Hi, our university space institute has a ride to Mars and needs one orbiter, a single one this year. We'll build it in our own workshop: ordinary sheet-metal, turning and milling machines, no autoclave, and nothing that can face a part over half a metre across. It maps the planet from low orbit with a telescope camera, a wide-angle camera pair, a laser altimeter, a thermal spectrometer, magnetometers, an electron reflectometer and a relay radio for landers. The instruments must keep looking down at Mars while we talk to Earth and collect sunlight. Keep the magnetometers well away from the body.

It leaves Earth on a Star 48B solid motor (2,140 kg, 66 kN), spinning at 72 rpm, and the spin has to be gone before we let go. The hardware that carries, spins and releases motor and orbiter is yours too. The separation ring is the launcher's standard 940 mm. Folded, the orbiter must stay within 1,270 mm of the centreline, ground covers off, and 3.2 m above the separation plane. It may weigh 1,200 kg fuelled. It needs 1,100 m/s of its own for capture and corrections; after that we lower the orbit by dipping into the upper atmosphere, so drag area is welcome.

The bus is 28 V, and I want 600 W from sunlight when Mars is farthest from the Sun. The propellant must never freeze; keep it above 5 °C. Losing one computer, one transmitter or one of the devices that hold its pointing must not end the mission. It travels to the pad folded, upright on its motor, in the open base of a transport canister that stands level on a rough floor. The transporter takes 4 tonnes, tanks dry.

## Design

**What the ride asks**

Near burn-out the motor pushes the orbiter (1,068 kg fuelled) and about 180 kg of empty case and fitting: 66,000 / 1,248 = 53 m/s², or 5.4 g. At 72 rpm (7.54 rad/s) a panel 0.84 m out feels 7.54² × 0.84 = 48 m/s² outward. These two loads size the structure. In orbit the drives move only inertia.

**1. Two wings of two panels**

Folded against the body, a panel's outer face lies 840 mm from the axis. The 1,270 mm limit then leaves a half-width of √(1,270² − 840²) = 952 mm, so the panels are 1,854 mm wide. Each carries about 2.5 m² of cells.
- One panel a side gives 5 m². With 490 W/m² and 20% net, that is 490 W: too little.
- Two a side give 10 m² and about 980 W.

That takes triple-junction cells of 28%. Plainer ones, at 13.5% net, would give 660 W, and instruments would have to be shed on orbits with a long shadow.

A film flap of about 1 m² on each outer panel adds drag. The magnetometers ride beside the flap hinges, at the wing tips. Each string's return wire runs right behind its cells, so that their fields largely cancel.

**2. A dish that points by itself**

A dish fixed to the body would turn the instruments away from Mars whenever we talk. This one is 1,500 mm across and sits on a boom of about 2 m that folds upright beside the body. Stowed, its rim flange reaches √(1,007² + 766²) = 1,266 mm. A 1,600 mm dish with its rim in the same plane would reach 1,296 mm.

The reflector is spun from 0.61 mm aluminium. A 3.04 mm hub bonded behind it spreads the load into the screws, and a square-tube hoop keeps the rim round.

**3. A body in two modules**

The body is 1,180 mm square. Tanks and engine fill the lower 1,000 mm and electronics the upper 730 mm. A single box would bury the welded lines behind the electronics. Two modules can be built side by side, and the 70 mm between them lets the harness out.

Carbon-skinned honeycomb is normally cured in an autoclave. Solid 9.53 mm aluminium plate weighs 26 kg/m². I cut that plate by laser into a grid of 120 mm cells and 7 mm webs and bond 0.3 mm skins to it: about 4 kg/m² before borders and solid lands. The webs take the bending. Each cell is vented through both skins.

A frame of 38.1 mm 6061 plate bridges from the square walls and the tanks to the round separation ring.

**4. Propellant**

Three tanks of 137 litres hold 385 kg of hydrazine and nitrogen tetroxide. They are spun from grade 2 titanium: 1.7 MPa × 235 / 2.66 = 150 MPa round the barrel. Each is screwed down at its lower boss and slides in a bronze bush at the top, so pressure and heat can stretch it. A 600 N engine sits on the axis. Four outriggers carry three 4.4 N thrusters each.

**5. Six identical pointing drives**

Each wing and the dish get two drives at right angles.
- **Need:** a wing of about 300 kg m² (estimate) brought to 1 °/s in one second takes 300 × 0.0175 = 5 N m.
- **Motor:** 1.5 N m × 200 × 0.7 = 210 N m peak.
- **Reducer:** 87 N m rated, 229 N m peak, with its own output bearing.
- **Output screws:** twelve M4 hold about 240 N m by friction.

A slip ring runs through each hollow drive, so no cable twists. There is no brake. The motors' detent holds through the gearing, and they stay powered while the engine burns.

**6. Four reaction wheels**

Three wheels lie along the axes and the fourth leans 54.7° from each of them, so any three still control all axes. Each stores 27 N m s at 4,500 rpm. Its 0.2 N m motor needs 27 / 0.2 = 135 s to run it up.

**7. Holding the folded parts**

If hinges and reducers carried the launch, the spin would pull on them all the way. Ten launch locks take it instead: four a wing and two for the antenna. Cones carry load along the wall, and disc springs keep 2 kN on them. A wing of some 50 kg pulls 50 × 48 / 4 = 0.6 kN on each lock on average. A pyrotechnic puller with two initiators draws the pin.

Sprung hinges then open the wings, flaps and boom, with viscous dampers except at the flaps, and taper pins wedge them at the end of travel. The boom's 3 mm spring gives 16 N mm per degree. Wound 185° when closed, it still has about 1 N m with the boom 120° out.

**8. Spinning up, letting go, stopping**

- Eight rockets of 900 N for 1 s, about 0.755 m out, give 5.4 kN m s. That brings some 720 kg m² to 72 rpm.
- Separate bolts would load the thin rings at points. Two clamp bands grip all round instead. Drawn to 12 kN, a 20° wedge with friction of 0.1 presses the lips together with 2π × 12 / (2 tan 25.7°) = 78 kN.
- Two 2.5 kg weights on cords take the spin out. For 300 kg m² on a 0.71 m radius, the cord is √(300/5 + 0.71²) − 0.71 = 7.1 m long.
- Four springs of about 900 N push the orbiter off.

**9. Transport base**

A spun aluminium cone stands on a steel ring with six levelling feet of 1,500 kg each. The spin bearing sits on a steel drum that we cannot face after welding. I level the bearing on three set screws and pour resin under it, so its own face moulds the seat.

**Power, cables and heat**

Two 20 Ah batteries and a charge regulator feed the 28 V bus. However near the Sun, the regulator takes no more than 17.5 A from either wing, for the nine slip-ring circuits that bring it carry 18 A. Two load boards feed the units, instruments and heaters, each through its own fuse, and can shed instruments. Wing harnesses loop over the root hinge, pass both slip rings and follow the yoke. The dish harness enters the hollow boom at its foot; only the first drive's cable runs up the outside.

Each propellant heater has two circuits behind thermostats, on at 10 °C and off at 20 °C. One set gives 204 W: tanks 120, valve and thruster blocks 60, lines and fill valves 24.

**How it is made, for one orbiter**

- **Decks, walls, panels, yokes:** laser-cut 5052 cores and skins, bonded. Away from the edges, screw holes keep a 10 mm land.
- **Cones, separation rings, tank domes, reflectors:** spun and trimmed, so each is one smooth profile of even thickness.
- **Clamp lips and bands:** extruded sections, rolled. The lips are welded on, because the rings are too large for our lathe.
- **Brackets, outriggers, lock stays:** laser-cut and bent, then drilled in jigs.
- **Wheels, drive housings, lock posts:** turned.
- **Hinge leaves, trays, thruster manifolds:** milled. Both ears of a leaf are reamed in line.
- **Camera barrel and spider:** aluminium, like the mirrors, so the telescope grows as one and keeps its focus.
- **Bought:** motors, engine, thrusters, valves, reducers, slip rings, pullers, cells, batteries, avionics and instrument units.

**Assembly and service**

1. Bond the panels. Join ring, frame and aft deck; fit engine, valves and tanks; weld the liquid lines; close the lower module and weld the gas lines on its top.
2. Add outriggers and batteries.
3. Fit wheels and electronics to the floor and the loose walls, close the upper module and stack it on four spacers.
4. Fit the instrument deck and the blankets.
5. Fit the dish and boom as one unit, then each folded wing. Insert the pullers without load, then run up the jack screws.
6. Level and bed the bearing. Add spin table, motor and attach fitting, lower the orbiter on and close its band.

Fill valves face aft, or outward from the gap between the modules. On the ground, wings and dish move only on air pads or slings: the dish's weight asks about 200 N m of its elevation drive.

**Check against the brief**

- **1,270 mm radius:** not shown in flight, 1,266 mm at rest. If tolerance and launch movement take more than the 4 mm left, the dish must shrink.
- **3.2 m height:** met, 2.87 m to the relay antenna's tip.
- **1,200 kg fuelled:** met on the mass budget, 683 + 385 = 1,068 kg.
- **4 tonnes, tanks dry:** met on the mass budget, 3,543 kg.
- **1,100 m/s:** to be tested. At an assumed 310 s, 310 × 9.81 × ln(1,068/683) = 1,360 m/s, and less for what the thrusters burn.
- **600 W:** to be tested, about 980 W expected. With one set of heater circuits on, the load is about 500 W before any wheel or drive turns. To keep it all on through an orbit one-third in shadow takes 500 × 3/2 = 750 W in sunlight without losses. If the batteries give back 80% of their charge, it is 500 + 250 / 0.8 = 810 W, which leaves 170 W in sunlight. Wheels and drives turn in shadow too, so over the whole orbit they may draw 170 × 500 / 810 = 105 W on average.
- **Above 5 °C:** to be tested. One set's 204 W faces an estimated loss of 200 W. Before release, each tank and line needs its own heat balance, and a stronger heater where it falls short.
- **One computer lost:** met in the wiring, with two on separate load boards; the takeover is to be tested.
- **One pointing device lost:** met for a wheel, with four, and for the inertial unit, with two on separate load boards; the second takes the bay of a fourth recorder. Missed for the star scanner, the charge regulator and the power board that feeds the wheels, which are single. Before release, each of these three needs a twin that can take over, with its place and switching worked out; their weight comes out of the 132 kg still free under the limit. The scanner's twin also needs a line past the single payload data unit. Not shown for the six drives: work out how to go on with one stuck.
- **One transmitter lost:** missed. There are two, but only the first transponder has a line to the dish. The switches that join both to that line, and their amplifiers to the one horn, are still to be designed.
- **Instruments on Mars, dish on Earth, wings on the Sun:** to be tested over the drives' limited ranges, once the angles are worked out for whole orbits.
- **Magnetometers away from the body:** met, about 4.4 m beyond the wall with the wings straight out.
- **Spin gone before release:** to be tested. The cords suit an estimated 300 kg m²; measure it and cut them to match.
- **Level on a rough floor:** met, on six feet that adjust over 215 − 40 − 39 = 136 mm.
- **940 mm ring:** met, 2 × 470 mm.
- **28 V bus:** not shown in shadow. Each battery's 16 cells give 16 × 1.25 = 20 V; the two must be wired in series and the regulator specified for their 40 V, and for about 50 V while they charge.
- **Instruments:** missed for the relay, which has an antenna but no radio. One must be placed, powered and weighed.
- **Own workshop:** not shown for the spun parts, up to 3,160 mm across. They need a spinning lathe that swings them or, for the cones and rings only, a redesign in rolled, welded pieces.
- **Upper atmosphere:** not shown. The heat on the flaps' PET film and the cells has to be worked out.
- **Kick-motor loads:** to be tested. The launcher's vibration is not yet worked out.

Weak spots still open:
- Each wing's first drive, and the dish's, stands on four M4 screws, and four more hold the yoke or the dish arm: 4 × 0.69 kN × 0.041 m = 113 N m against twisting, below the drive's peak. Its current must be limited to the rated 87 N m.
- The equipment floor sags an estimated 12 mm at 5.4 g, of the 26 mm it has over the gas lines. The rest must cover the launcher's vibration.

The gravest: the canister's lifting eyes lie 1.36 m above the floor, below the loaded centre of mass at about (2,140 × 1.84 + 683 × 3.9 + 720 × 1.0) / 3,543 = 2.07 m. A loaded lift needs a spreader and its own stability check. The eyes must be raised above the loaded centre of mass before release, and the way of their pull past the rim into the hoops has to be worked out; lift no loaded base until then, for it could roll over in its slings.

The model does not yet include the changes I ask for before release: the raised eyes, the three twins, the relay radio, the radio switches and the regulator for batteries in series.

design.py (build123d, millimetres) builds the pieces and their assembly, and ends with product, the parts list, where each made piece names the folder of its shop programs. Its other words: bodies: what moves as one, the first standing still; joins: how the copies of a body hold; joints: a tree, each at 0 in the pose drawn; stops: copies that meet at the end of a range; couples: gears, screws, belts and cables; followers: pushed along until they touch; springs: their two ends; cables: drawn only; order: each copy with the way it comes from, and how far; show: about six seconds of the product at work; yearly: how many are made in a year; spec: the ratings, loads, sizes and flows of such a product; drives: what moves each axis; tools: tool points with their payload; tolerances: datums, sizes and fits that matter, by piece. Part 1 of 6:

FILE: design.py
import math
import random
from functools import cache

from build123d import *


# ================================================================ main sizes
BUS, BUS_Z = 1180, 2850  # the square body and the height of its underside
PROPULSION_H, MODULE_GAP, EQUIPMENT_H = 1000, 70, 730
FLOOR_Z = BUS_Z + PROPULSION_H + MODULE_GAP
DECK_Z = FLOOR_Z + EQUIPMENT_H
WALL = BUS / 2
CORE, SKIN = 9.53, 0.3
PANEL = CORE + 2 * SKIN
WEB, VENT = 7, 2  # every cell breathes through both skins
BLANKET, FORMER_T = 1, 1.52
SEAM, TOUCH = 0.16, 0.03  # root gaps of the welds on a spun shell: a rolled hoop, a flat piece
BUTT = 0.01  # degrees between arcs that are welded end to end
# The cut edges of sheet, plate and spun rims are broken 0.3 by hand before the coat, and the skins are stoned

PITCH = {3: 0.5, 4: 0.7, 5: 0.8, 6: 1.0, 8: 1.25, 12: 1.5, 16: 1.5}
TAP_DRILL = {3: 2.5, 4: 3.3, 5: 4.2, 6: 5.0, 8: 6.8, 12: 10.5, 16: 14.5}
CLEAR = {3: 3.4, 4: 4.5, 5: 5.5, 6: 6.6, 8: 9, 12: 13, 16: 17.5}
HEAD = {3: (5.5, 2.5), 4: (7, 3), 5: (8.5, 4), 6: (10, 5), 8: (13, 6), 12: (18, 10)}  # ISO 4762: head and key

SHEET, BAR, STEEL = "aluminium 5052-H32", "aluminium 6061-T6", "mild steel S235"
TITANIUM, STAINLESS = "titanium grade 2", "stainless steel 304"
WHITE, TAN, BLUE, RED, GREY = "#f4f2f0 paint", "#a48c66 paint", "#4c5fae paint", "#b8261f paint", "#8d858c paint"
BLACK, PALE, AMBER = "#1d181c paint", "#dcc6b8 paint", "#b06a1a paint"
GOLD_FILM, BLACK_FILM = "#c47a1a plastic", "#17141a plastic"

HERE, OVER = Location(), Rot(180, 0, 0)
MIDDLE = [(0, 0)]
STANDING, HANGING = (Align.CENTER, Align.CENTER, Align.MIN), (Align.CENTER, Align.CENTER, Align.MAX)


# ================================================================ places, sketches and features
def toward(radius, angle):
    return radius * math.cos(math.radians(angle)), radius * math.sin(math.radians(angle))


def angles(count, start=0):
    return [start + 360 * k / count for k in range(count)]


def circle(radius, count, start=0):
    return [toward(radius, a) for a in angles(count, start)]


def corners(length, width):
    return [(x * length / 2, y * width / 2) for x, y in ((1, 1), (-1, 1), (-1, -1), (1, -1))]


def patch(x0, y0, x1, y1):
    return [(x0, y0), (x1, y0), (x1, y1), (x0, y1)]


def placed(spots, *places):
    """Those spots of a piece, for each of its places."""
    return [tuple((place * Pos(*spot)).position)[:2] for place in places for spot in spots]


def turn(angle):
    return Rot(0, 0, angle)


def level(face):
    return face if isinstance(face, Location) else Pos(0, 0, face)


def side(angle, radius, z=0):
    """A face that looks outward at that bearing, with y up."""
    return turn(angle) * Pos(radius, 0, z) * Plane.YZ.location


def upright(angle, radius, z, thickness):
    """A plate in a plane through the axis, with x outward and y up."""
    return turn(angle) * Pos(radius, thickness / 2, z) * Rot(90, 0, 0)


def outline(*points, plane=Plane.XY):
    """A closed sketch. A third number rounds that corner, or chamfers it if it is negative."""
    with BuildSketch(plane) as sketch:
        Polygon(*[p[:2] for p in points], align=None)
        for x, y, size in (p for p in points if len(p) > 2):
            corner = sketch.vertices().sort_by_distance((x, y, 0))[0]
            fillet(corner, size) if size > 0 else chamfer(corner, -size)
    return sketch.sketch


def half_section(*points):
    return outline(*points, plane=Plane.XZ)


def bend_radii(profile, thickness):
    return [p[2] if len(p) > 2 else 3 * thickness for p in profile[1:-1]]


def sheet_section(profile, thickness):
    """Spun or bent sheet in section: the metal lies to the right of the profile."""
    with BuildSketch(Plane.XZ) as sketch:
        with BuildLine():
            face = FilletPolyline(*[p[:2] for p in profile], radius=bend_radii(profile, thickness))
            offset(face, amount=thickness, side=Side.RIGHT)
        make_face()
    return sketch.sketch


def rod(d, length, face=0, spots=MIDDLE):
    with Locations(level(face)), Locations(*spots):
        Cylinder(d / 2, length, align=STANDING)


def block(length, width, height, face=0, spots=MIDDLE):
    with Locations(level(face)), Locations(*spots):
        Box(length, width, height, align=STANDING)


def drill(d, spots, depth, face=0):
    """Holes down from a height, or into a face. A hole of a thread's size is tapped."""
    with Locations(level(face)), Locations(*spots):
        Cylinder(d / 2, depth, align=HANGING, mode=Mode.SUBTRACT)


def tap(size, spots, depth, face=0):
    """Blind threads, drilled five pitches deeper."""
    drill(size, spots, depth, face)
    drill(TAP_DRILL[size], spots, depth + 5 * PITCH[size], face)


def plate(sketch, thickness, *holes):
    with BuildPart() as piece:
        extrude(sketch, thickness)
        for d, spots in holes:
            drill(d, spots, thickness, thickness)
    return piece.part


def disc(d, thickness, *holes):
    with BuildPart() as piece:
        Cylinder(d / 2, thickness, align=STANDING)
        for size, spots in holes:
            drill(size, spots, thickness, thickness)
    return piece.part


def tube(d, wall, length):
    return disc(d, length, (d - 2 * wall, MIDDLE))


def spinning(profile, thickness, floor=(), rim=()):
    """A spun shell with holes in its floor and in its rim."""
    with BuildPart() as shell:
        revolve(sheet_section(profile, thickness), Axis.Z)
        for holes, z in ((floor, 0), (rim, profile[-1][1])):
            for d, spots in holes:
                drill(d, spots, thickness, z)
    return shell.part


def arc_of(section, count, gap=0.1):
    """One of so many equal arcs of a rolled ring, `gap` degrees apart; it lies evenly about +x."""
    with BuildPart() as arc:
        revolve(section.rotate(Axis.Z, -arc_angle(count, gap) / 2), Axis.Z, arc_angle(count, gap))
    return arc.part


def arc_angle(count, gap=0.1):
    return 360 / count - gap


def flat_hoop(inside, width, height, count, *gap):
    return arc_of(half_section((inside, 0), (inside + width, 0), (inside + width, height), (inside, height)), count, *gap)


def third(inside, outside, thickness, d, spots):
    """A third of a flat ring, with the holes that fall in it."""
    with BuildPart() as sector:
        add(flat_hoop(inside, outside - inside, thickness, 3))
        drill(d, spots, thickness, thickness)
    return sector.part


def bent_tube(points, radius, d, wall):
    with BuildPart() as line:
        with BuildLine() as path:
            FilletPolyline(*points, radius=radius)
        with BuildSketch(Plane(points[0], z_dir=Vector(points[1]) - Vector(points[0]))):
            Circle(d / 2)
            Circle(d / 2 - wall, mode=Mode.SUBTRACT)
        sweep(path=path.wire())
    return line.part


# ================================================================ blankets
@cache
def folds(rows, count, crumple):
    """The inside of a crumpled blanket as rings of points. A row: height, half length, half width, fullness, and a shift along x."""
    chance = random.Random(count + len(rows))
    creases = [chance.uniform(0, 0.6) * (-1) ** i for i in range(count)]
    rings = []
    for j, (z, a, b, full, *shift) in enumerate(rows):
        loose = 0 < j < len(rows) - 1
        below, above = rows[max(j - 1, 0)], rows[min(j + 1, len(rows) - 1)]
        lean = math.atan2((below[1] + below[2] - above[1] - above[2]) / 2, above[0] - below[0])
        rings.append([])
        for i in range(count):
            x, y = toward(1, 360 * (i + loose * (z > 10) * chance.uniform(-0.25, 0.25)) / count)
            reach = (abs(x) ** full + abs(y) ** full) ** (-1 / full)
            bump = loose * crumple * (creases[i] + chance.uniform(-0.7, 0.7)) / 1.3
            rings[-1].append(Vector(a * reach * x + sum(shift), b * reach * y, z) + Vector(x * math.cos(lean), y * math.cos(lean), math.sin(lean)) * bump)
    return rings


def facets(rings):
    count = len(rings[0])
    quads = [((j, i), (j, (i + 1) % count), (j + 1, (i + 1) % count), (j + 1, i)) for j in range(len(rings) - 1) for i in range(count)]
    return [t for a, b, c, d in quads for t in (((a, b, c), (a, c, d)) if a[1] % 2 else ((a, b, d), (b, c, d)))]


def blanket(rings, sleeve=False, cut=None):
    """A blanket over those rings; a sleeve is open at both ends. What lies behind the plane `cut` is trimmed off."""
    normals, last = {}, len(rings) - 1
    for triangle in facets(rings):
        a, b, c = (rings[j][i] for j, i in triangle)
        for corner in triangle:
            normals.setdefault(corner, []).append((b - a).cross(c - a).normalized())

    def outside(j, i):
        near = normals[j, i]
        way = sum(near, Vector()).normalized()
        rise = Vector(0, 0, BLANKET if j == last and not sleeve else 0)
        if j in (0, last):
            way = Vector(way.X, way.Y, 0).normalized()
        wanted = sum(BLANKET - rise.dot(n) for n in near)
        return rings[j][i] + rise + way * (wanted / sum(way.dot(n) for n in near))

    outer = [[outside(j, i) for i in range(len(ring))] for j, ring in enumerate(rings)]
    hem = lambda j: Face(Wire.make_polygon(outer[j]), [Wire.make_polygon(rings[j])])
    faces = [Face(Wire.make_polygon([skin[j][i] for j, i in t])) for skin in (outer, rings) for t in facets(rings)]
    faces += [hem(0), hem(last)] if sleeve else [hem(0), Face(Wire.make_polygon(outer[last])), Face(Wire.make_polygon(rings[last]))]
    with BuildPart() as cover:
        add(Solid(Shell(faces)), clean=False)
        if cut:
            split(bisect_by=cut)
    return cover.part


def quilt(length, width, count):
    """A blanket that lies close on a wall."""
    a, b, steps = length / 2, width / 2, max(3, round(min(length, width) / 130))
    inner = [(11, a * (1 - k / steps), b * (1 - k / steps), 8) for k in range(1, steps)]
    return folds(((0, a, b, 8), (9, a - 4, b - 4, 8), *inner, (11, a / steps / 2, b / steps / 2, 8)), count, min(5, min(a, b) / 45))


# ================================================================ sandwich panels
class Panel:
    """The plan of a sandwich: outline, holes as (size, spots), M4 threads in its edges as (bearing, distance, places along), and outlines that stay solid."""

    def __init__(self, points, *holes, edges=(), window=None, cell=120, border=17, solid=()):
        self.points, self.holes, self.edges, self.window, self.cell, self.border, self.solid = points, holes, edges, window, cell, border, solid

    def face(self):
        with BuildSketch() as sketch:
            add(outline(*self.points))
            if self.window:
                add(outline(*self.window), mode=Mode.SUBTRACT)
        return sketch.sketch

    @cache
    def cells(self):
        """Honeycomb cells inside a solid border. Each hole keeps a land, on a rib if it lies free in a cell."""
        face = self.face()
        box = face.bounding_box()
        grid = HexLocations((self.cell + WEB) / 2, int(box.size.X / self.cell / 0.87) + 2, int(box.size.Y / self.cell) + 2)
        comb = Pos(box.center()) * Sketch(grid * RegularPolygon(self.cell / 2, 6, major_radius=False))
        lands = [Pos(*spot) * Circle(d / 2 + 10) for d, spots in self.holes for spot in spots] + [outline(*strip) for strip in self.solid]
        rooms = []
        for cell in ((comb & offset(face, -self.border)) - lands).faces():
            ribs = [Pos(land.center(CenterOf.BOUNDING_BOX)) * Rectangle(WEB, 3 * self.cell) for land in cell.inner_wires()]
            rooms += (Sketch([cell]) - ribs).faces() if ribs else [cell]
        return [room.outer_wire() for room in rooms if room.area > 5 * room.outer_wire().length]

    def core(self):
        face, cells = self.face().face(), self.cells()
        holes = [Pos(*spot) * Wire.make_circle(d / 2) for d, spots in self.holes for spot in spots]
        thread = revolve(half_section((0, 0), (2, 0), (2, -11.5), (TAP_DRILL[4] / 2, -11.5), (TAP_DRILL[4] / 2, -15), (0, -15)), Axis.Z)
        with BuildPart() as core:
            extrude(Face(face.outer_wire(), face.inner_wires() + cells + holes), CORE, dir=(0, 0, 1), clean=False)
            if self.edges:
                with Locations(*[side(bearing, distance, CORE / 2) * Pos(u, 0) for bearing, distance, along in self.edges for u in along]):
                    add(thread, clean=False, mode=Mode.SUBTRACT)
        return core.part

    def vents(self):
        """A spot well inside each cell."""
        spots = []
        for wall in self.cells():
            room = Face(wall)
            choice = [room.center(), *[(wall @ t + wall @ (t + 0.5)) / 2 for t in (0, 0.1, 0.2, 0.3, 0.4)]]
            best = max(filter(room.is_inside, choice), key=wall.distance_to)
            spots.append((round(best.X), round(best.Y)))
        return spots

    def skin(self, vents=None):
        return plate(self.face(), SKIN, *[(CLEAR.get(round(d, 1), d), spots) for d, spots in self.holes], (VENT, vents or self.vents()))


# ================================================================ the lists of pieces, copies and steps
PIECES, PLACES, BODIES = {}, {}, {"stand": []}
JOINS, JOINTS, STOPS, COUPLES, FOLLOWERS, SPRINGS, DRIVES, TOOLS, CABLES, GROUPS = ([] for _ in range(10))


def listed(**entry):
    def register(make):
        folder = make.__name__.removeprefix("make_")
        PIECES[folder.replace("_", " ").capitalize()] = entry if "bought" in entry else {"folder": folder, **entry}
        return cache(make)
    return register


def made(material, finish, **more):
    return listed(material=material, finish=finish, **more)


def bought(name, material, finish, grams, **more):
    return listed(bought=name, material=material, finish=finish, grams=grams, **more)


def threads(size, spots, start, end, male=False):
    return [{"male": male, "d": size, "pitch": PITCH[size], "from": [*spot, start], "to": [*spot, end]} for spot in spots]


def join(how, base, *copies):
    JOINS.extend([copy, base, how] for copy in copies)


class Bench:
    """Where copies are put together: a frame, the body that takes them, and the steps so far."""

    def __init__(self, frame=HERE, body="stand", steps=None, name=None):
        self.frame, self.body, self.steps, self.name = frame, body, [] if steps is None else steps, name

    def at(self, place=HERE, body=None):
        return Bench(self.frame * level(place), body or self.body, self.steps, self.name)

    def aside(self, name, place=HERE, body=None):
        """A group that is built first and fitted as one."""
        GROUPS.append(name)
        return Bench(self.frame * level(place), body or self.body, [], f"{name} {GROUPS.count(name)}")

    def point(self, *point):
        return [round(c, 3) + 0 for c in (self.frame * Pos(*point)).position]

    def way(self, *way):
        return [round(c, 6) + 0 for c in (self.frame * Pos(*way)).position - self.frame.position]

    def via(self, *points):
        """Corners of a cable's way, fixed on this bench's body."""
        return [(self.body, Vector(self.point(*point))) for point in points]

    def copy(self, piece, place=HERE):
        PLACES.setdefault(piece, []).append(self.frame * level(place))
        name = f"{piece}-{len(PLACES[piece])}"
        BODIES.setdefault(self.body, []).append(name)
        return name

    def step(self, copies, *path):
        """The path leads from the copies' place outward."""
        if len(path) > 1:
            self.steps.append({"put": copies, "path": [self.way(*move) for move in path]})
        else:
            self.steps.append({"put": copies, "from": self.way(*Vector(path[0]).normalized()), "travel": round(Vector(path[0]).length, 1)})

    def put(self, piece, place=HERE, way=(0, 0, 80), then=(), **joins):
        """One copy, brought along `way` in its own axes; each further word names a join and the copies that it goes to."""
        name = self.copy(piece, place)
        self.at(place).step([name], way, *then)
        for how, others in joins.items():
            join(how, name, *([others] if isinstance(others, str) else others))
        return name

    def form(self, piece, place, how, *onto):
        """A copy that is poured or wound in its place, and sticks there."""
        name = self.copy(piece, place)
        self.steps.append({"put": [name], "in_place": how})
        join("glue", name, *onto)

    def put_all(self, piece, spots, face=0, travel=80, then=()):
        names = [self.at(face).copy(piece, Pos(*spot)) for spot in spots]
        self.at(face).step(names, (0, 0, travel), *then)
        return names

    def fit(self, group, *path):
        self.steps.append({"group": group.name, "steps": group.steps})
        Bench(group.frame, steps=self.steps).step(["@" + group.name], *path)

    def standard(self, piece, norm, spots, face, travel, then=()):
        PIECES.setdefault(piece, {"bought": norm})
        return self.put_all(piece, spots, face, travel, then)

    def screws(self, size, length, spots, face=0, then=()):
        return self.standard(f"Screw M{size}x{length}", f"ISO4762 M{size}x{length}", spots, face, length + 4, then)

    def set_screw(self, size, length, face):
        return self.standard(f"Set screw M{size}x{length}", f"ISO4026 M{size}x{length}", MIDDLE, face, length + 20)

    def sandwich(self, name, place=HERE):
        group = self.aside(name.lower(), place)
        core = group.put(f"{name} core", SKIN)
        group.put(f"{name} skin", SKIN + CORE, glue=core)
        group.put(f"{name} skin", HERE, (0, 0, -80), glue=core)
        group.core, group.skins = core, [f"{name} skin-{len(PLACES[f'{name} skin']) - k}" for k in (0, 1)]
        return group

    def joint(self, name, kind, on, axis, travel=None, **more):
        """A joint at this bench's origin that moves the body of its own name."""
        JOINTS.append({"name": name, "type": kind, "on": on, "moves": name, "at": self.point(0, 0, 0), "axis": self.way(*axis), **({"range": travel} if travel else {}), **more})


# ================================================================ standard parts
@cache
def make_screw(size, length):
    head, key = HEAD[size]
    with BuildPart() as screw:
        revolve(half_section((0, -length), (size / 2, -length, -size / 9), (size / 2, 0), (head / 2, 0), (head / 2, size, -size / 11), (0, size)), Axis.Z)
        with BuildSketch(Plane.XY.offset(size)):
            RegularPolygon(key / 2, 6, major_radius=False)
        extrude(amount=-0.55 * size, mode=Mode.SUBTRACT)
    return screw.part


@cache
def make_set_screw(size, length):
    with BuildPart() as screw:
        Cylinder(size / 2, length, align=HANGING)
        with BuildSketch():
            RegularPolygon(size / 4, 6, major_radius=False)
        extrude(amount=-size / 2, mode=Mode.SUBTRACT)
    return screw.part


@cache
def make_dowel(d, length):
    with BuildPart() as pin:
        revolve(half_section((0, 0), (d / 2, 0, -d / 10), (d / 2, length, -d / 10), (0, length)), Axis.Z)
    return pin.part


NUT_H = 14.8


@listed(bought="ISO4032 M16")
def make_foot_nut():
    with BuildSketch() as hexagon:
        RegularPolygon(12, 6, major_radius=False)
    return plate(hexagon.sketch, NUT_H, (16, MIDDLE))


@bought("circular connector M16, 19 pins, keyed, with its cable plug, 5 A", "aluminium", "nickel", 45, threads=threads(16, MIDDLE, 0, -12, True))
def make_connector():
    with BuildPart() as connector:
        revolve(half_section((0, -12), (8, -12, -0.8), (8, 0), (11, 0), (11, 4), (9, 4), (9, 8), (11, 8, -1), (11, 24, -1), (7, 24), (5, 36), (0, 36)), Axis.Z)
    return connector.part


# ================================================================ stand: floor ring, canister cone and pedestal
STAND_TURN, STAND_Z = -52, 480
RING_T, RING_R, RING_H = 9.53, 790, 300
RING_DRUM, RING_FOOT_Z = (RING_R, RING_T, RING_H - RING_T, 3), STAND_Z - RING_T - RING_H
RING_HOOP, RING_HOOP_Z = (RING_R + RING_T + SEAM, 25.4, 9.525, 2), 290
FEET, ANCHORS = circle(833, 6), circle(732, 12, 15)
CONE_T, COLLAR_R, COLLAR_H, RIM_R, CONE_H = 3.04, 800, 277, 1524, 1617
CANISTER_CONE = [(480, 0), (COLLAR_R, 0), (COLLAR_R, COLLAR_H, 40), (RIM_R, CONE_H, 20), (RIM_R + 56, CONE_H)]  # spun from a blank of welded sheets
CONE_LEAN = math.degrees(math.atan2(RIM_R - COLLAR_R, CONE_H - COLLAR_H))
COLLAR_HOOP, COLLAR_HOOP_Z = (COLLAR_R + CONE_T + SEAM, 50.8, 9.525, 2), (14, 250)
RIM_HOOP = (RIM_R + 46, 9.525, 38.1, 3)
GUSSETS, GUSSET_T, RIB_T, LUG_T, PAD_Z = 24, 6.35, 4.76, 9.53, 1020
CONE_SKIN, RIM_PAD_Z = CONE_T + TOUCH, CONE_H - CONE_T - RIM_HOOP[2]
PEDESTAL_T, PEDESTAL_R, PEDESTAL_H, SEAT_T, BED_T = 4.76, 645, 637, 12.7, 6  # the drum stands under the bearing's outer ring
PEDESTAL = (PEDESTAL_R, PEDESTAL_T, PEDESTAL_H - SEAT_T - BED_T, 3)
PEDESTAL_Z = STAND_Z + CONE_T + PEDESTAL_H + PEDESTAL_T
RACE_IN, RACE_OUT, RACE_SCREWS, RACE_JACKS = 585.5, 660, circle(622, 12, 15), circle(622, 3)


@made("structural steel S355", BLUE)
def make_floor_ring():
    return flat_hoop(*RING_DRUM)


@made("structural steel S355", BLUE)
def make_floor_plate():
    return third(PEDESTAL_R - 25, RING_R + 22, RING_T, 8, ANCHORS)


@made("structural steel S355", BLUE)
def make_foot_flange():
    return third(RING_R - 30, 850, RING_T, CLEAR[16], placed(FEET, turn(30)))


@made(STEEL, BLUE)
def make_floor_ring_hoop():
    return flat_hoop(*RING_HOOP)


@bought("levelling foot M16 x 200, steel base 70, 1500 kg", "steel", "blackened steel", 780, threads=[{"male": True, "d": 16, "pitch": 2, "from": [0, 0, 40], "to": [0, 0, 215]}])
def make_foot():
    with BuildPart() as foot:
        revolve(half_section((0, 0), (35, 0), (35, 22, 6), (13, 32), (13, 40), (8, 40), (8, 215, -1.5), (0, 215)), Axis.Z)
    return foot.part


@made(SHEET, TAN)
def make_canister_cone():
    return spinning(CANISTER_CONE, CONE_T, floor=[(CLEAR[8], ANCHORS)])


@made(BAR, TAN)
def make_collar_hoop():
    return flat_hoop(*COLLAR_HOOP)


@made(BAR, "#c0a470 paint")
def make_rim_hoop():
    return flat_hoop(*RIM_HOOP)


@made(SHEET, "#c0a470 paint")
def make_collar_gusset():
    height = COLLAR_HOOP_Z[1] - COLLAR_HOOP_Z[0] - COLLAR_HOOP[2] - SEAM
    return plate(outline((0, 0), (46, 0), (46, height), (0, height)), GUSSET_T)


@made(SHEET, "#8c7050 paint")
def make_cone_rib():
    return plate(outline((0, 30), (45, 75, 20), (45, 1400, 20), (0, 1470)), RIB_T)


@made(SHEET, "#c8bca8 paint")
def make_lifting_lug():
    """Stands on the collar's hoop and reaches under the rim to its hoop, so that the eye's pull goes into both rings and not into the bare skin."""
    slant = lambda out, up: placed([(CONE_SKIN + out, up)], Pos(COLLAR_R, COLLAR_H) * turn(-CONE_LEAN))[0]
    foot, head, hoop = COLLAR_HOOP_Z[1] + COLLAR_HOOP[2] + TOUCH, CONE_H - CONE_SKIN, RIM_HOOP[0] - TOUCH
    knee, brim = (CONE_SKIN * math.tan(math.radians(a / 2)) for a in (CONE_LEAN, 90 - CONE_LEAN))
    skin = [(hoop, head), (RIM_R + brim, head, 20), (COLLAR_R + CONE_SKIN, COLLAR_H - knee, 40), (COLLAR_R + CONE_SKIN, foot)]
    back = [(COLLAR_HOOP[0] + COLLAR_HOOP[1], foot), (*slant(130, 680), 40), (*slant(130, 780), 40), (*slant(118, 900), 60), (hoop, RIM_PAD_Z)]
    return plate(outline(*skin, *back), LUG_T, (44, [slant(80, 725)]))


@made(SHEET, "#f0e8dc paint")
def make_rim_pad():
    """Stiffens the rim's hoop where a lug ends."""
    inside = RIM_HOOP[0]
    return plate(outline((inside - 20, -130), (inside + 32, -130, 10), (inside + 32, 130, 10), (inside - 20, 130)), LUG_T, (2 * inside, MIDDLE))


@made(SHEET, "#e8dcc8 paint")
def make_jacking_pad():
    inside = COLLAR_R + (PAD_Z + LUG_T - COLLAR_H) * math.tan(math.radians(CONE_LEAN)) + (CONE_T + SEAM) / math.cos(math.radians(CONE_LEAN))
    with BuildPart() as pad:
        extrude(outline((inside - 20, -100), (inside + 165, -60, 25), (inside + 165, 60, 25), (inside - 20, 100)), LUG_T)
        drill(2 * inside, MIDDLE, LUG_T, LUG_T)
        drill(36, [(inside + 70, y) for y in (-42, 42)], LUG_T, LUG_T)
        with Locations((inside, 0)):
            Box(2 * 138, LUG_T + 0.2, LUG_T, align=STANDING, mode=Mode.SUBTRACT)
    return pad.part


@made(STEEL, TAN)
def make_pedestal():
    return flat_hoop(*PEDESTAL)


@made(STEEL, TAN)
def make_pedestal_plate():
    with BuildPart() as sector:
        add(flat_hoop(RACE_IN, PEDESTAL_R + 20 - RACE_IN, SEAT_T, 3, BUTT))
        drill(CLEAR[8], RACE_SCREWS, SEAT_T, SEAT_T)
        drill(8, RACE_JACKS, SEAT_T, SEAT_T)
    return sector.part


@bought("epoxy chocking resin, poured, 130 MPa", "resin", "#c8642c plastic", 2750)
def make_bearing_bed():  # no machine here can face the weldment: the bearing is levelled on three set screws, and its own face moulds the seat before its screws are drawn up
    return disc(2 * RACE_OUT, BED_T, (2 * RACE_IN, MIDDLE), (CLEAR[8], RACE_SCREWS + RACE_JACKS))


@made(STEEL, TAN)
def make_pedestal_flange():
    return third(PEDESTAL_R - 12, 760, PEDESTAL_T, CLEAR[8], ANCHORS)


def weld_drum(bench, piece, z, *flanges):
    """Three rolled plates; each third of a flange, given as (piece, height, bearing), bridges a seam. Gives the plates."""
    plates = [bench.put(piece, turn(a + 60) * Pos(0, 0, z), (150, 0, 0)) for a in angles(3)]
    for name, height, start in flanges:
        for k, a in enumerate(angles(3, start)):
            bench.put(name, turn(a) * Pos(0, 0, height), (0, 0, math.copysign(60, height - z)), weld=[plates[k - 1], plates[k]])
    return plates


def build_stand(shop):
    stand = shop.at(turn(STAND_TURN))
    flange = RING_FOOT_Z
    ring = weld_drum(stand, "Floor ring", flange + RING_T, ("Floor plate", STAND_Z - RING_T, 0), ("Foot flange", flange, 30))
    for k, a in enumerate(angles(2, 90)):
        stand.put("Floor ring hoop", turn(a) * Pos(0, 0, RING_HOOP_Z), (150, 0, 0), weld=ring[k:k + 2])
    for spot in FEET:
        foot = stand.aside("foot", Pos(*spot))
        foot.put("Foot")
        foot.put("Foot nut", flange - NUT_H)
        stand.fit(foot, (0, 0, -60))
    for a in angles(len(FEET)):
        stand.put("Foot nut", turn(a) * Pos(*FEET[0], flange + RING_T), (0, 0, 42), [(150, 0, 0)])

    canister = stand.aside("canister", STAND_Z + CONE_T)
    cone = canister.put("Canister cone")
    hoops = [canister.put("Collar hoop", turn(a) * Pos(0, 0, z), (150, 0, 0), weld=cone) for z in COLLAR_HOOP_Z for a in angles(2, 90)]
    for a in angles(GUSSETS, 180 / GUSSETS):
        canister.put("Collar gusset", upright(a, COLLAR_R + CONE_SKIN, COLLAR_HOOP_Z[0] + COLLAR_HOOP[2], GUSSET_T), (80, 0, 0), weld=hoops[a > 180])
    for a in angles(6, 30):
        for apart in (-1.6, 1.6):
            canister.put("Cone rib", upright(a + apart, COLLAR_R, COLLAR_H, RIB_T) * turn(-CONE_LEAN) * Pos(CONE_SKIN, 0, 0), (80, 0, 0), weld=cone)
    for a, collar in zip(angles(3), (hoops[2:], hoops[2:3], hoops[3:])):
        lug = canister.put("Lifting lug", upright(a, 0, 0, LUG_T), (80, 0, 0), weld=[cone, *collar])
        canister.put("Jacking pad", turn(a) * Pos(0, 0, PAD_Z), (160, 0, 0), weld=lug)
        rim = canister.put("Rim hoop", turn(a) * Pos(0, 0, RIM_PAD_Z), (80, 0, 0), weld=[cone, lug])
        canister.put("Rim pad", turn(a) * Pos(0, 0, RIM_PAD_Z - LUG_T), (80, 0, 0), weld=rim)
    stand.fit(canister, (0, 0, 100))

    pedestal = stand.aside("pedestal", PEDESTAL_Z)
    weld_drum(pedestal, "Pedestal", -PEDESTAL_H, ("Pedestal plate", -BED_T - SEAT_T, 0), ("Pedestal flange", -PEDESTAL_H - PEDESTAL_T, 0))
    seat = [f"Pedestal plate-{k}" for k in (1, 2, 3)]
    for k, spot in enumerate(RACE_JACKS):
        join("weld", seat[k - 1], seat[k])
        pedestal.set_screw(8, 20, Pos(*spot, -20) * OVER)
    pedestal.step([pedestal.copy("Spin bearing outer ring"), pedestal.at(body="spin").copy("Spin bearing inner ring")], (0, 0, 80))
    pedestal.screws(8, 35, RACE_SCREWS, Pos(0, 0, -BED_T - SEAT_T) * OVER)
    pedestal.form("Bearing bed", -BED_T, "poured", *seat)
    stand.fit(pedestal, (0, 0, 1700))
    stand.screws(8, 16, ANCHORS, STAND_Z + CONE_T + PEDESTAL_T)


# ================================================================ third stage: spin table, motor, attach fitting and clamp band
SHELL_T = 4.76
RACE_H, TABLE_R, TABLE_H = 53, 600, 335
TABLE_Z = PEDESTAL_Z + RACE_H + SHELL_T
PILOT_H, PILOT_PLAY, PILOT_LEAD = 4, 1.2, 1.5  # a neck stands into the ring above it, clear of twice the scatter of both; the band centres them
SPIN_TABLE = [(480, 0), (TABLE_R, 0), (TABLE_R, TABLE_H + PILOT_H)]
TABLE_SCREWS, SKIRT_SCREWS = circle(540, 12), circle(518, 12)
SPIN_LOCK, SPIN_LOCK_R, SPIN_LOCK_Z, SPIN_LOCK_T = turn(160), 642, 16, 12.7
TABLE_SKIN = TABLE_R + SHELL_T + TOUCH
RIB_BEARINGS = [a + apart for a in angles(4, 45) for apart in (-5, 5)]
TAB_BEARINGS, TAB_T, TAB_Z, BRACE_Y = angles(2, 90), 9.53, 88, 95
ROCKETS = [(x, BRACE_Y + y) for x in (110, 190) for y in (-40, 40)]
SEQUENCER_BEARING, SEQUENCER_Z, SEQUENCER_SCREWS = 22, 152, [(0, -55), (0, 55)]
MOTOR_Z, MOTOR_R = TABLE_Z + TABLE_H, 622
LEDGE_H, SKIRT_H = 582, 882  # above the aft ring
RACEWAY_BEARING = -32
LEDGE_SCREWS = [(x, -20) for x in (622, 646)]
STAY_BEARINGS, STAY_T, STAY_R = angles(6, 45), 3.04, 610
STAY_PROFILE = [(STAY_T, 32), (STAY_T, STAY_T, STAY_T), (2 * STAY_T + 1, STAY_T)]
HOOP_R, HOOP_H, HOOP_D, HOOP_W, HOOP_WALL = 720, 130, 19, 26, 2.3
HOOP_BACK, HOOP_FLOOR = HOOP_R - HOOP_D / 2, HOOP_H - HOOP_W / 2 - TOUCH
HOOP_SECTION = [(HOOP_BACK + r, way * (HOOP_W / 2 - z)) for way in (-1, 1) for r, z in ((0, 0), (HOOP_D, 0), (HOOP_D, HOOP_WALL), (HOOP_WALL, HOOP_WALL))[::-way]]
BRACE_W, BRACE_HEAD, BRACE_FOOT = 25, toward(HOOP_R + 2, 3), toward(642, 29)  # from a stay's bearing: six braces take the cords' 2030 N m at 72 rpm, with 530 N each
BRACE_L = math.dist(BRACE_HEAD, BRACE_FOOT)
BRACE_PROFILE = [(-10, HOOP_FLOOR), (16, HOOP_FLOOR, 2 * STAY_T), (BRACE_L - 10, STAY_T, STAY_T), (BRACE_L + 12, STAY_T)]
LEDGE_HOLES = placed([*LEDGE_SCREWS, BRACE_FOOT], *map(turn, STAY_BEARINGS))
CORD_D, CORD_LEAD, CORD_END = 3, 45, 570  # bearings from its weight: 7.1 m of cord and 2 x 2.5 kg stop 300 kg m2
CORD_TOP, CORD_PITCH, PEG_D, PEG_L, PEG_Z, PEG_BLOCK_T = 9, 6.2, 6, 16, -4.7, 6.35  # the turns run down from the top, and pass over the pegs
PEG_BEARING, RELEASE_H, STUD_Z, DESPIN_THROW = -30, 14, 34, 300
PEG_BLOCK = side(PEG_BEARING, HOOP_BACK - PEG_BLOCK_T - SEAM, PEG_Z)
WEIGHT_BEARINGS = (45, 225)
WEIGHT_PLACES, WEIGHT_R, WEIGHT_SCREWS = [turn(a) for a in WEIGHT_BEARINGS], 640, [toward(518, a) for a in (-6, 6)]
GAUGE_PADS = [(-52, 300), (-78, 290), (-56, 500), (-36, 270), (-12, 330), (-8, 200)]  # bearing and height on the case
FITTING_HOLES = SKIRT_SCREWS + placed(WEIGHT_SCREWS, *WEIGHT_PLACES)
SEPARATION_Z, LIP_R, NECK_R, CLAMP_RING_H = 2705, 470, 440, 65  # Delta II 3712 interface: a ring of 940
CLAMP_FLOOR_Z = SEPARATION_Z - CLAMP_RING_H
ATTACH_H = CLAMP_FLOOR_Z - 2 * SHELL_T - MOTOR_Z - SKIRT_H
ATTACH_CONE = [(355, 0), (445, 0), (490, ATTACH_H), (535, ATTACH_H)]
ATTACH_LEAN = math.degrees(math.atan2(ATTACH_CONE[2][0] - ATTACH_CONE[1][0], ATTACH_H))
TIMER_BEARING, IGNITER_BEARING = 135, 118  # the sequencer that flies with the motor, and the igniter's lead
TEST_PLUGS, ARMING_BEARING, PLUG_ROWS = (255, 260, 265), 285, (-45, 45)
CLAMP_RING = [(360, 0), (NECK_R, 0), (NECK_R, CLAMP_RING_H + PILOT_H)]
FRAME_T = 38.1  # the aft frame, between the body and its ring
ADAPTER_Z = BUS_Z - FRAME_T - SHELL_T
ADAPTER_RING = [(360, 0), (NECK_R, 0, 8), (NECK_R, ADAPTER_Z - SEPARATION_Z - PILOT_H - 1)]
PUSHERS, PUSH_STROKE, PUSH_ROD_D, PUSH_HEAD_T = circle(395, 4, 45), 133, 15.875, 8
PUSH_SPRING = {"wire": 6, "outer": 60, "active_coils": 13, "free_length": 302, "fitted_length": round(ADAPTER_Z - PUSH_HEAD_T - CLAMP_FLOOR_Z, 2)}
PUSH_ROD_L = PUSH_SPRING["fitted_length"] + 2 * SHELL_T + PUSH_STROKE
# Two clamp bands. Drawn up to 12 kN, a dry-filmed wedge of 20 degrees presses its lips together with 78 kN, and lets go by itself.
BAND_BEARING, TABLE_LIP_R, WEDGE, LIP_T, LIP_H, LIP_SLEEVE = 15, 640, 20, 4, 26, 7  # too large for this lathe: rolled lips are welded on
BAND_GRIP, BAND_BACK, BAND_H, BAND_GAP, BOLT_OUT, BAND_THROW = 12, 12, 28, 12, 33, 140  # open, the table's jaws stand 6 clear of the lip
BAND_LUG_L, BAND_LUG_H, BAND_LUG_TOP = 50, 24, 26
ANCHOR, ANCHOR_L, HOOK_H, CATCHER_T = (25, 17), 17, 10, 9.53
GUIDE_D, GUIDE_L, GUIDE_OUT, GUIDE_PLAY, GUIDE_ASIDE = 6, 10, 7.5, 0.8, {LIP_R: 7.5, TABLE_LIP_R: 15}  # two shoulder screws under each half run in slots, and keep it square
EXTRACTOR = {"wire": 2, "outer": 18, "active_coils": 53, "free_length": 140, "fitted_length": 295}  # 115 N each, and still 11 when the band is open
EXTRACTOR_SPAN = EXTRACTOR["fitted_length"] + 4
STAGING_LIFT = 1100  # the nozzle is then clear of the table
SHELF_T, DAMPING_R, DAMPING_SCREWS = 9.53, 680, circle(38, 3)
NOZZLE, NOZZLE_PORT = Pos(80, 0, 30) * Rot(0, 165, 0), (DAMPING_R + 92, 0)  # it fires aft through the shelf, and outward past the despin hoop
DAMPING_FOLDS = ((0, 132, 160, 3), (60, 138, 168, 3), (125, 140, 170, 3), (190, 128, 156, 3), (250, 126, 150, 2.6), (310, 122, 146, 2.4), (365, 98, 116, 2), (400, 45, 55, 2)), 18, 11
SPIN_BEARING = "wire-race slewing bearing 1170, 200 kN"
SEPARATION_UNIT = "pyrotechnic separation nut with its stud M10, 40 kN, two initiators"
DESPIN_UNIT = "despin weight with cord and pyrotechnic release, 28 V"


def ramp(reach):
    """A lip's thickness, so far in from its tip."""
    return round(LIP_T + reach * math.tan(math.radians(WEDGE)), 2)


def pilot_socket(neck):
    """Its outer wall, from the lead-in to the floor."""
    wall = neck + SHELL_T + PILOT_PLAY
    return [(wall + PILOT_LEAD, 0), (wall, PILOT_LEAD), (wall, PILOT_H + 1)]


def lip_section(neck, tip, socket=False):
    """Hangs under its face, round the neck. A socket takes the pilot of the ring that it stands on."""
    bore = neck + SHELL_T + SEAM
    mouth = [(r, -z) for r, z in pilot_socket(neck)] + [(bore, -PILOT_H - 1)] if socket else [(bore, 0)]
    return [*mouth, (bore, -LIP_H), (bore + LIP_SLEEVE, -LIP_H), (bore + LIP_SLEEVE, -ramp(tip - bore - LIP_SLEEVE)), (tip, -LIP_T), (tip, 0)]


def band_section(tip):
    inside, back = tip - BAND_GRIP, tip + BAND_BACK
    jaw = [(tip - reach, ramp(reach) + 0.01) for reach in (BAND_GRIP, -3)]
    return [(inside, -BAND_H / 2), (back, -BAND_H / 2), (back, BAND_H / 2), (inside, BAND_H / 2), *jaw, *[(r, -z) for r, z in jaw[::-1]]]


def band_gap(tip):
    """Degrees between the ends of the halves: 24 to take up at each split, of which stretch and seating use 3.4."""
    return round(2 * math.degrees(math.asin(BAND_GAP / tip)), 1)


def catch_spot(tip):
    """Where an extractor is anchored, seen from a half that leaves along +x."""
    return BAND_GAP + ANCHOR[0] + EXTRACTOR_SPAN, tip + BOLT_OUT + ANCHOR[1]


def guide_spots(tip):
    """Likewise its shoulder screws, one on each side of the rockets' tab or the plugs."""
    return [toward(tip + GUIDE_OUT, way * GUIDE_ASIDE[tip]) for way in (-1, 1)]


def on_attach_cone(bearing):
    """The inside of its wall, half way up, in the cone's own axes."""
    return side(-bearing, (ATTACH_CONE[1][0] + ATTACH_CONE[2][0]) / 2, ATTACH_H / 2) * Rot(ATTACH_LEAN, 0, 0)


def cone_plugs(*bearings):
    return [on_attach_cone(a) * Pos(0, v, SHELL_T + 0.02) for a in bearings for v in PLUG_ROWS]


@bought(SPIN_BEARING, "aluminium with steel races", "aluminium", 38000, threads=threads(8, RACE_SCREWS, 0, 20))
def make_spin_bearing_outer_ring():
    with BuildPart() as ring:
        revolve(half_section((RACE_IN, 0), (RACE_OUT, 0, -2), (RACE_OUT, 45, -2), (RACE_IN, 45)), Axis.Z)
        drill(8, RACE_SCREWS, 20, OVER)
        socket, top = placed([(SPIN_LOCK_R, 0)], SPIN_LOCK), RACE_H + SHELL_T + SPIN_LOCK_Z - 3
        rod(30, top - 45, 45, socket)
        drill(6.6, socket, 28, top)
    return ring.part


@bought(SPIN_BEARING, "aluminium with steel races", "aluminium", 36000, threads=threads(8, TABLE_SCREWS, RACE_H, RACE_H - 20))
def make_spin_bearing_inner_ring():
    with BuildPart() as ring:
        revolve(half_section((500, 8, -2), (585, 8), (585, RACE_H), (500, RACE_H, -2)), Axis.Z)
        drill(8, TABLE_SCREWS, 20, RACE_H)
    return ring.part


@made(SHEET, WHITE)
def make_spin_table():
    with BuildPart() as table:
        add(spinning(SPIN_TABLE, SHELL_T, floor=[(CLEAR[8], TABLE_SCREWS)]))
        drill(CLEAR[6], SEQUENCER_SCREWS, 10, side(SEQUENCER_BEARING, TABLE_SKIN, SEQUENCER_Z))
    return table.part


@made(BAR, WHITE)
def make_table_lip():
    return arc_of(half_section(*lip_section(TABLE_R, TABLE_LIP_R)), 2)


def neck_arm(neck, reach, thickness, size):
    """A level arm that is welded on a neck, with a hole at its end."""
    root = neck + SHELL_T + SEAM
    return plate(outline((root - 8, -32), (reach + 18, -18, 12), (reach + 18, 18, 12), (root - 8, 32)), thickness, (2 * root, MIDDLE), (size, [(reach, 0)]))


@made(SHEET, WHITE)
def make_spin_lock_arm():
    return neck_arm(TABLE_R, SPIN_LOCK_R, SPIN_LOCK_T, 12)


@made(SHEET, "#d8ccd4 paint")
def make_table_rib():
    return plate(outline((0, 30), (20, 30), (46, 120, 20), (46, TABLE_H - 46), (0, TABLE_H - 46)), SHELL_T)


@made(SHEET, WHITE)
def make_rocket_tab():
    return plate(outline((0, 0), (245, 0, 20), (235, 150, 60), (190, 215, 40), (0, 215)), TAB_T, (8, ROCKETS))


@made(SHEET, WHITE)
def make_rocket_brace():  # takes the four rockets' thrust into the drum
    back = TAB_T / 2 + TOUCH
    return plate(outline((560, back), (810, back), (810, 22, 10), (605, 150, 10), (560, 150)), SHELL_T, (2 * (TABLE_R + SHELL_T + SEAM), MIDDLE))


@bought("solid spin rocket, 900 N for 1 s", "steel", "#d8d4d0 paint", 450, threads=threads(8, MIDDLE, 0, -9, True))
def make_spin_rocket():
    with BuildPart() as rocket:
        revolve(half_section((0, -9), (4, -9), (4, 0), (19, 0), (19, 100, 8), (7, 112), (15, 135), (13.5, 135), (0, 112)), Axis.Z)
    return rocket.part


@bought("stage sequencer with battery, 28 V", "aluminium", "#6e2434 paint", 4200, threads=threads(6, SEQUENCER_SCREWS, 0, 15))
def make_sequencer():
    with BuildPart() as box:
        block(190, 170, 55)
        fillet(box.edges().filter_by(Axis.Z), 10)
        rod(40, 12, 55, corners(90, 80))
        drill(6, SEQUENCER_SCREWS, 15, OVER)
    return box.part


@bought("Star 48B solid rocket motor with igniter and safe-and-arm device, 66 kN", "titanium case, carbon nozzle", GREY, 2140000,
        threads=threads(8, FITTING_HOLES, SKIRT_H, SKIRT_H - 20) + threads(6, LEDGE_HOLES, LEDGE_H, LEDGE_H - 12))
def make_solid_motor():
    with BuildPart() as motor:
        with BuildSketch(Plane.XZ):
            with Locations((0, 222), (0, 432)):
                Circle(MOTOR_R)
            Polygon((0, 0), (MOTOR_R, 0), (MOTOR_R, 432), (0, 432), align=None)
            Polygon((0, -340), (130, -340), (150, -450), (370, -978), (360, -978), (60, -380), (0, -380), align=None)  # nozzle
            Polygon((480, 780), (500, 780), (500, SKIRT_H - 24), (535, SKIRT_H - 24), (535, SKIRT_H), (480, SKIRT_H), align=None)
            for radius, z, height in ((632, 420, 14), (642, 490, 16), (660, LEDGE_H - 16, 16), (60, 1040, 30)):  # rings, and the igniter
                with Locations((0, z)):
                    Rectangle(radius, height, align=Align.MIN)
            Polygon((MOTOR_R, 0), (TABLE_LIP_R, 0), (TABLE_LIP_R, LIP_T), (MOTOR_R, ramp(TABLE_LIP_R - MOTOR_R)), align=None)  # lip for the table's band
            Polygon((TABLE_R - 4, 0), *pilot_socket(TABLE_R), (TABLE_R - 4, PILOT_H + 1), align=None, mode=Mode.SUBTRACT)
            split(bisect_by=Plane.YZ)
        revolve(axis=Axis.Z)
        block(24, 380, 9, side(RACEWAY_BEARING, MOTOR_R - 2, 230))  # cable raceway
        for bearing, z in GAUGE_PADS:
            rod(26, 14, side(bearing, MOTOR_R - 6, z))
        drill(8, FITTING_HOLES, 20, SKIRT_H)
        drill(6, LEDGE_HOLES, 12, LEDGE_H)
    return motor.part


@made(SHEET, "#b8a8a4 paint")
def make_hoop_stay():
    """Lies with its web on z = 0; the foot is folded up along x."""
    with BuildPart() as stay:
        back = HOOP_BACK - STAY_R - TOUCH
        extrude(outline((0, 2 * STAY_T), (48, 2 * STAY_T), (48, 16), (120, 100, 15), (120, HOOP_FLOOR), (back, HOOP_FLOOR), (back, HOOP_H + 6), (88, HOOP_H + 6), (0, 50, 15)), STAY_T)
        extrude(sheet_section(STAY_PROFILE, STAY_T).rotate(Axis.Z, 90), 48, dir=(1, 0, 0))
        drill(CLEAR[6], [(x - STAY_R, y - STAY_T / 2) for x, y in LEDGE_SCREWS], STAY_T, Pos(0, STAY_T, 0) * Rot(-90, 0, 0))
    return stay.part


@made(SHEET, "#b8a8a4 paint")
def make_hoop_brace():
    """Runs along +x, from under the hoop down to the motor's ledge: the cords pull it taut."""
    with BuildPart() as brace:
        extrude(sheet_section(BRACE_PROFILE, STAY_T), BRACE_W / 2, both=True)
        drill(CLEAR[6], [(BRACE_L, 0)], STAY_T, STAY_T)
    return brace.part


@made(BAR, "#c4b4b0 paint")
def make_despin_hoop():
    """A channel that holds the turns of both cords. Each ends in an eye on a radial peg, and slips off when it stands straight out."""
    with BuildPart() as hoop:
        add(arc_of(half_section(*HOOP_SECTION), 2, BUTT))
        drill(PEG_D - 0.02, MIDDLE, HOOP_WALL + 1, side(PEG_BEARING, HOOP_BACK + HOOP_WALL + 0.5, PEG_Z))
    return hoop.part


@made(SHEET, "#c4b4b0 paint")
def make_peg_block():
    return plate(outline(*[(*c, 3) for c in corners(26, 16)]), PEG_BLOCK_T, (PEG_D - 0.02, MIDDLE))


@bought(DESPIN_UNIT, "aluminium", "#6a4430 paint", 450, threads=threads(8, MIDDLE, 0, RELEASE_H))
def make_despin_release():
    with BuildPart() as release:
        rod(100, RELEASE_H)
        block(18, 28, 50, spots=[(-39, 0)])
        rod(8, 15, side(0, -30, STUD_Z))
        drill(8, MIDDLE, RELEASE_H, OVER)
    return release.part


@bought(DESPIN_UNIT, "steel", "#6a4430 paint", 2500)
def make_despin_weight():
    with BuildPart() as weight:
        revolve(half_section((0, RELEASE_H), (50, RELEASE_H, -2), (50, 54, -6), (22, 54), (22, 85, -3), (0, 85)), Axis.Z)
        with Locations((-45, 0)):
            Box(30, 28.2, 60, align=STANDING, mode=Mode.SUBTRACT)
        drill(8.1, MIDDLE, 16, side(180, 30, STUD_Z))
    return weight.part


@made(SHEET, "#6a4430 paint")
def make_weight_arm():
    return plate(outline((503, -70), (WEIGHT_R + 55, -50, 30), (WEIGHT_R + 55, 50, 30), (503, 70)), SHELL_T, (CLEAR[8], [*WEIGHT_SCREWS, (WEIGHT_R, 0)]))


@made(SHEET, WHITE)
def make_attach_cone():
    with BuildPart() as cone:
        add(spinning(ATTACH_CONE, SHELL_T, floor=[(24.5, PUSHERS)], rim=[(CLEAR[8], placed(FITTING_HOLES, OVER))]))
        drill(CLEAR[6], SEQUENCER_SCREWS, 10, on_attach_cone(TIMER_BEARING) * Pos(0, 0, SHELL_T + 2))
        drill(14, MIDDLE, 10, on_attach_cone(IGNITER_BEARING) * Pos(0, 0, SHELL_T + 2))
        for place in cone_plugs(*TEST_PLUGS, ARMING_BEARING):
            drill(16, MIDDLE, 10, place)
    return cone.part


@made(SHEET, WHITE)
def make_clamp_ring():
    return spinning(CLAMP_RING, SHELL_T, floor=[(24.5, PUSHERS)])


@made(BAR, WHITE)
def make_clamp_lip():
    return arc_of(half_section(*lip_section(NECK_R, LIP_R)), 2)


@made(BAR, "aluminium")
def make_adapter_lip():
    return arc_of(half_section(*lip_section(NECK_R, LIP_R, True)), 2)

@made(BAR, "aluminium")
def make_pusher_guide():
    with BuildPart() as guide:
        revolve(half_section((8.25, -2 * SHELL_T, -0.5), (12, -2 * SHELL_T, -0.5), (12, 0), (21.5, 0, -0.5), (21.5, 100, -4), (8.25, 100, -0.5)), Axis.Z)
    return guide.part


@made("spring steel", "steel")
def make_pusher_spring():
    return tube(PUSH_SPRING["outer"], PUSH_SPRING["wire"], PUSH_SPRING["fitted_length"])


@made(STAINLESS, "stainless steel")
def make_pusher_rod():
    with BuildPart() as shaft:
        Cylinder(PUSH_ROD_D / 2, PUSH_ROD_L, align=STANDING)
        tap(8, MIDDLE, 20, OVER)
    return shaft.part


@made(BAR, "aluminium")
def make_pusher_head():
    with BuildPart() as head:
        revolve(half_section((7.98, -45, -0.5), (21.5, -45, -4), (21.5, 0), (31, 0, -0.5), (31, PUSH_HEAD_T, -1), (0, PUSH_HEAD_T), (0, 0), (7.98, 0)), Axis.Z)
    return head.part


@made(STAINLESS, "stainless steel")
def make_pusher_washer():
    return disc(30, 3.04, (CLEAR[8], MIDDLE))


def band_half(tip):
    with BuildPart() as half:
        add(arc_of(half_section(*band_section(tip)), 2, band_gap(tip)))
        drill(5, guide_spots(tip), BAND_H, BAND_H / 2)
    return half.part


@made(BAR, "aluminium")
def make_clamp_band():
    return band_half(LIP_R)


@made(BAR, "aluminium")
def make_table_band():
    return band_half(TABLE_LIP_R)


def band_lug(tip):
    """The stud's axis is x. The tail reaches to where the pull runs tangent into the band, which so is not bent."""
    bolt, back = tip + BOLT_OUT, tip + BAND_BACK + SEAM
    x, y = toward(back + 5, math.degrees(math.asin(tip / bolt)))
    end, low = round(x - BAND_GAP), round(y - bolt)
    with BuildPart() as lug:
        extrude(outline((0, low - 20), (end, low - 20), (end, low), (BAND_LUG_L, -17, 3.3), (BAND_LUG_L, BAND_LUG_TOP, 2), (0, BAND_LUG_TOP, 2)), BAND_LUG_H / 2, both=True)
        drill(2 * back, [(-BAND_GAP, -bolt)], BAND_LUG_H, BAND_LUG_H / 2)
        drill(10.5, MIDDLE, BAND_LUG_L, side(0, BAND_LUG_L))
        tap(16, MIDDLE, 19, side(0, BAND_LUG_L))
        drill(5, [ANCHOR], BAND_LUG_H, BAND_LUG_H / 2)
    return lug.part


@made(BAR, "aluminium")
def make_band_lug():
    return band_lug(LIP_R)


@made(BAR, "aluminium")
def make_table_band_lug():
    return band_lug(TABLE_LIP_R)


@made(SHEET, WHITE)
def make_band_catcher():
    """Anchors an extractor."""
    return neck_arm(NECK_R, math.hypot(*catch_spot(LIP_R)), CATCHER_T, 5)


@made(SHEET, WHITE)
def make_table_catcher():
    return neck_arm(TABLE_R, math.hypot(*catch_spot(TABLE_LIP_R)), CATCHER_T, 5)


def stop_arm(neck, tip):
    """Welded on the lip's sleeve. A half slides on it, and its slot guides the half and ends the throw."""
    root, (x, y) = neck + SHELL_T + LIP_SLEEVE + 2 * SEAM, guide_spots(tip)[0]
    start, end = x - 80, x + BAND_THROW + 20
    with BuildPart() as arm:
        extrude(outline((start, y - 36), (end, y - 16, 12), (end, y + 16, 12), (start, y + 36)), CATCHER_T)
        drill(2 * root, MIDDLE, CATCHER_T, CATCHER_T)
        with BuildSketch(), Locations((x + (BAND_THROW - 3) / 2, y)):
            SlotOverall(BAND_THROW + 3 + GUIDE_D, GUIDE_D + GUIDE_PLAY)
        extrude(amount=CATCHER_T, mode=Mode.SUBTRACT)
    return arm.part


@made(SHEET, WHITE)
def make_band_stop():
    return stop_arm(NECK_R, LIP_R)


@made(SHEET, WHITE)
def make_table_stop():
    return stop_arm(TABLE_R, TABLE_LIP_R)


@bought("shoulder screw 6 x 10, M5, ISO 7379, 12.9", "alloy steel 12.9", "blackened steel", 5.9, threads=threads(5, MIDDLE, -2.4, -9.5, True))
def make_shoulder_screw():
    with BuildPart() as screw:
        revolve(half_section((0, -9.5), (2.5, -9.5, -0.5), (2.5, -2.4), (1.93, -2.4), (1.93, 0), (GUIDE_D / 2, 0), (GUIDE_D / 2, GUIDE_L), (5, GUIDE_L), (5, GUIDE_L + 4.5, -0.4), (0, GUIDE_L + 4.5)), Axis.Z)
        with BuildSketch(Plane.XY.offset(GUIDE_L + 4.5)):
            RegularPolygon(1.5, 6, major_radius=False)
        extrude(amount=-2.4, mode=Mode.SUBTRACT)
    return screw.part


@bought("spring anchor M5, 17 high, with groove", "stainless steel", "stainless steel", 3, threads=threads(5, MIDDLE, 0, -8, True))
def make_spring_anchor():
    with BuildPart() as post:
        revolve(half_section((0, -8), (2.5, -8, -0.5), (2.5, 0), (4.5, 0), (4.5, 0.9), (2, 0.9), (2, ANCHOR_L - 2), (2, ANCHOR_L, -0.5), (0, ANCHOR_L)), Axis.Z)
    return post.part


@made("spring steel", "steel")
def make_extractor_spring():
    return tube(EXTRACTOR["outer"], EXTRACTOR["wire"], EXTRACTOR["fitted_length"])


STUD_END, TENSION_WASHER_T = -2 * (BAND_GAP + BAND_LUG_L), 4.76


@bought(SEPARATION_UNIT, "stainless steel", "stainless steel", 110, threads=[{"male": True, "d": 10, "pitch": 1.5, "from": [0, 0, STUD_END + BAND_LUG_L + 14], "to": [0, 0, STUD_END - 20]}])
def make_separation_bolt():
    with BuildPart() as stud:
        revolve(half_section((0, STUD_END - 20), (5, STUD_END - 20, -1), (5, 14, -1), (0, 14)), Axis.Z)
    return stud.part


@bought(SEPARATION_UNIT, "stainless steel", "stainless steel", 160, threads=threads(16, MIDDLE, 0, -16, True))
def make_separation_nut():
    with BuildPart() as nut:
        revolve(half_section((5.03, -16), (8, -16, -0.8), (8, 0), (13, 0), (13, 36, -2), (6, 36), (6, 50), (0, 50), (0, 15), (5.03, 15)), Axis.Z)
    return nut.part


@made(STAINLESS, "stainless steel")
def make_tension_washer():
    return disc(26, TENSION_WASHER_T, (10.6, MIDDLE))


@listed(bought="ISO4032 M10")
def make_tension_nut():
    with BuildSketch() as hexagon:
        RegularPolygon(8, 6, major_radius=False)
    return plate(hexagon.sketch, 8.4, (10, MIDDLE))


@made(SHEET, WHITE)
def make_damping_shelf():
    with BuildPart() as shelf:
        extrude(outline((470, -160), (700, -178, 60), (824, -120, 70), (824, 120, 70), (700, 178, 60), (470, 160)), SHELF_T)
        drill(2 * 503, MIDDLE, SHELF_T, SHELF_T)
        drill(CLEAR[8], placed(SKIRT_SCREWS[:2], turn(-BAND_BEARING)), SHELF_T, SHELF_T)
        drill(CLEAR[6], placed(DAMPING_SCREWS, Pos(DAMPING_R, 0)), SHELF_T, SHELF_T)
        drill(14, [(DAMPING_R, 0)], SHELF_T, SHELF_T)
        drill(54, [NOZZLE_PORT], SHELF_T, SHELF_T)
    return shelf.part


@bought("nutation damping unit: hydrazine tank, valve and thruster", "titanium", "titanium", 9000, threads=threads(6, DAMPING_SCREWS, 0, 14))
def make_damping_unit():
    with BuildPart() as unit:
        revolve(half_section((0, 0), (50, 0), (50, 50), (30, 50), (30, 80), (98, 80, 60), (98, 330, 85), (0, 330)), Axis.Z)
        block(50, 20, 22, 24, [(52, 0)])
        with Locations(NOZZLE):
            add(revolve(half_section((0, -20), (14, -20, -2), (14, 25, -2), (10, 25), (10, 55, 4), (3.5, 62), (13, 90), (12, 90), (0, 62)), Axis.Z, mode=Mode.PRIVATE))
        drill(6, DAMPING_SCREWS, 14, 14)
    return unit.part


@made("fabric", "#f6f4f6 plastic")
def make_damping_blanket():
    return blanket(folds(*DAMPING_FOLDS))


def weld_lips(bench, piece, face, neck):
    return [bench.put(piece, face * turn(a), (150, 0, 0), weld=neck) for a in angles(2, 90)]
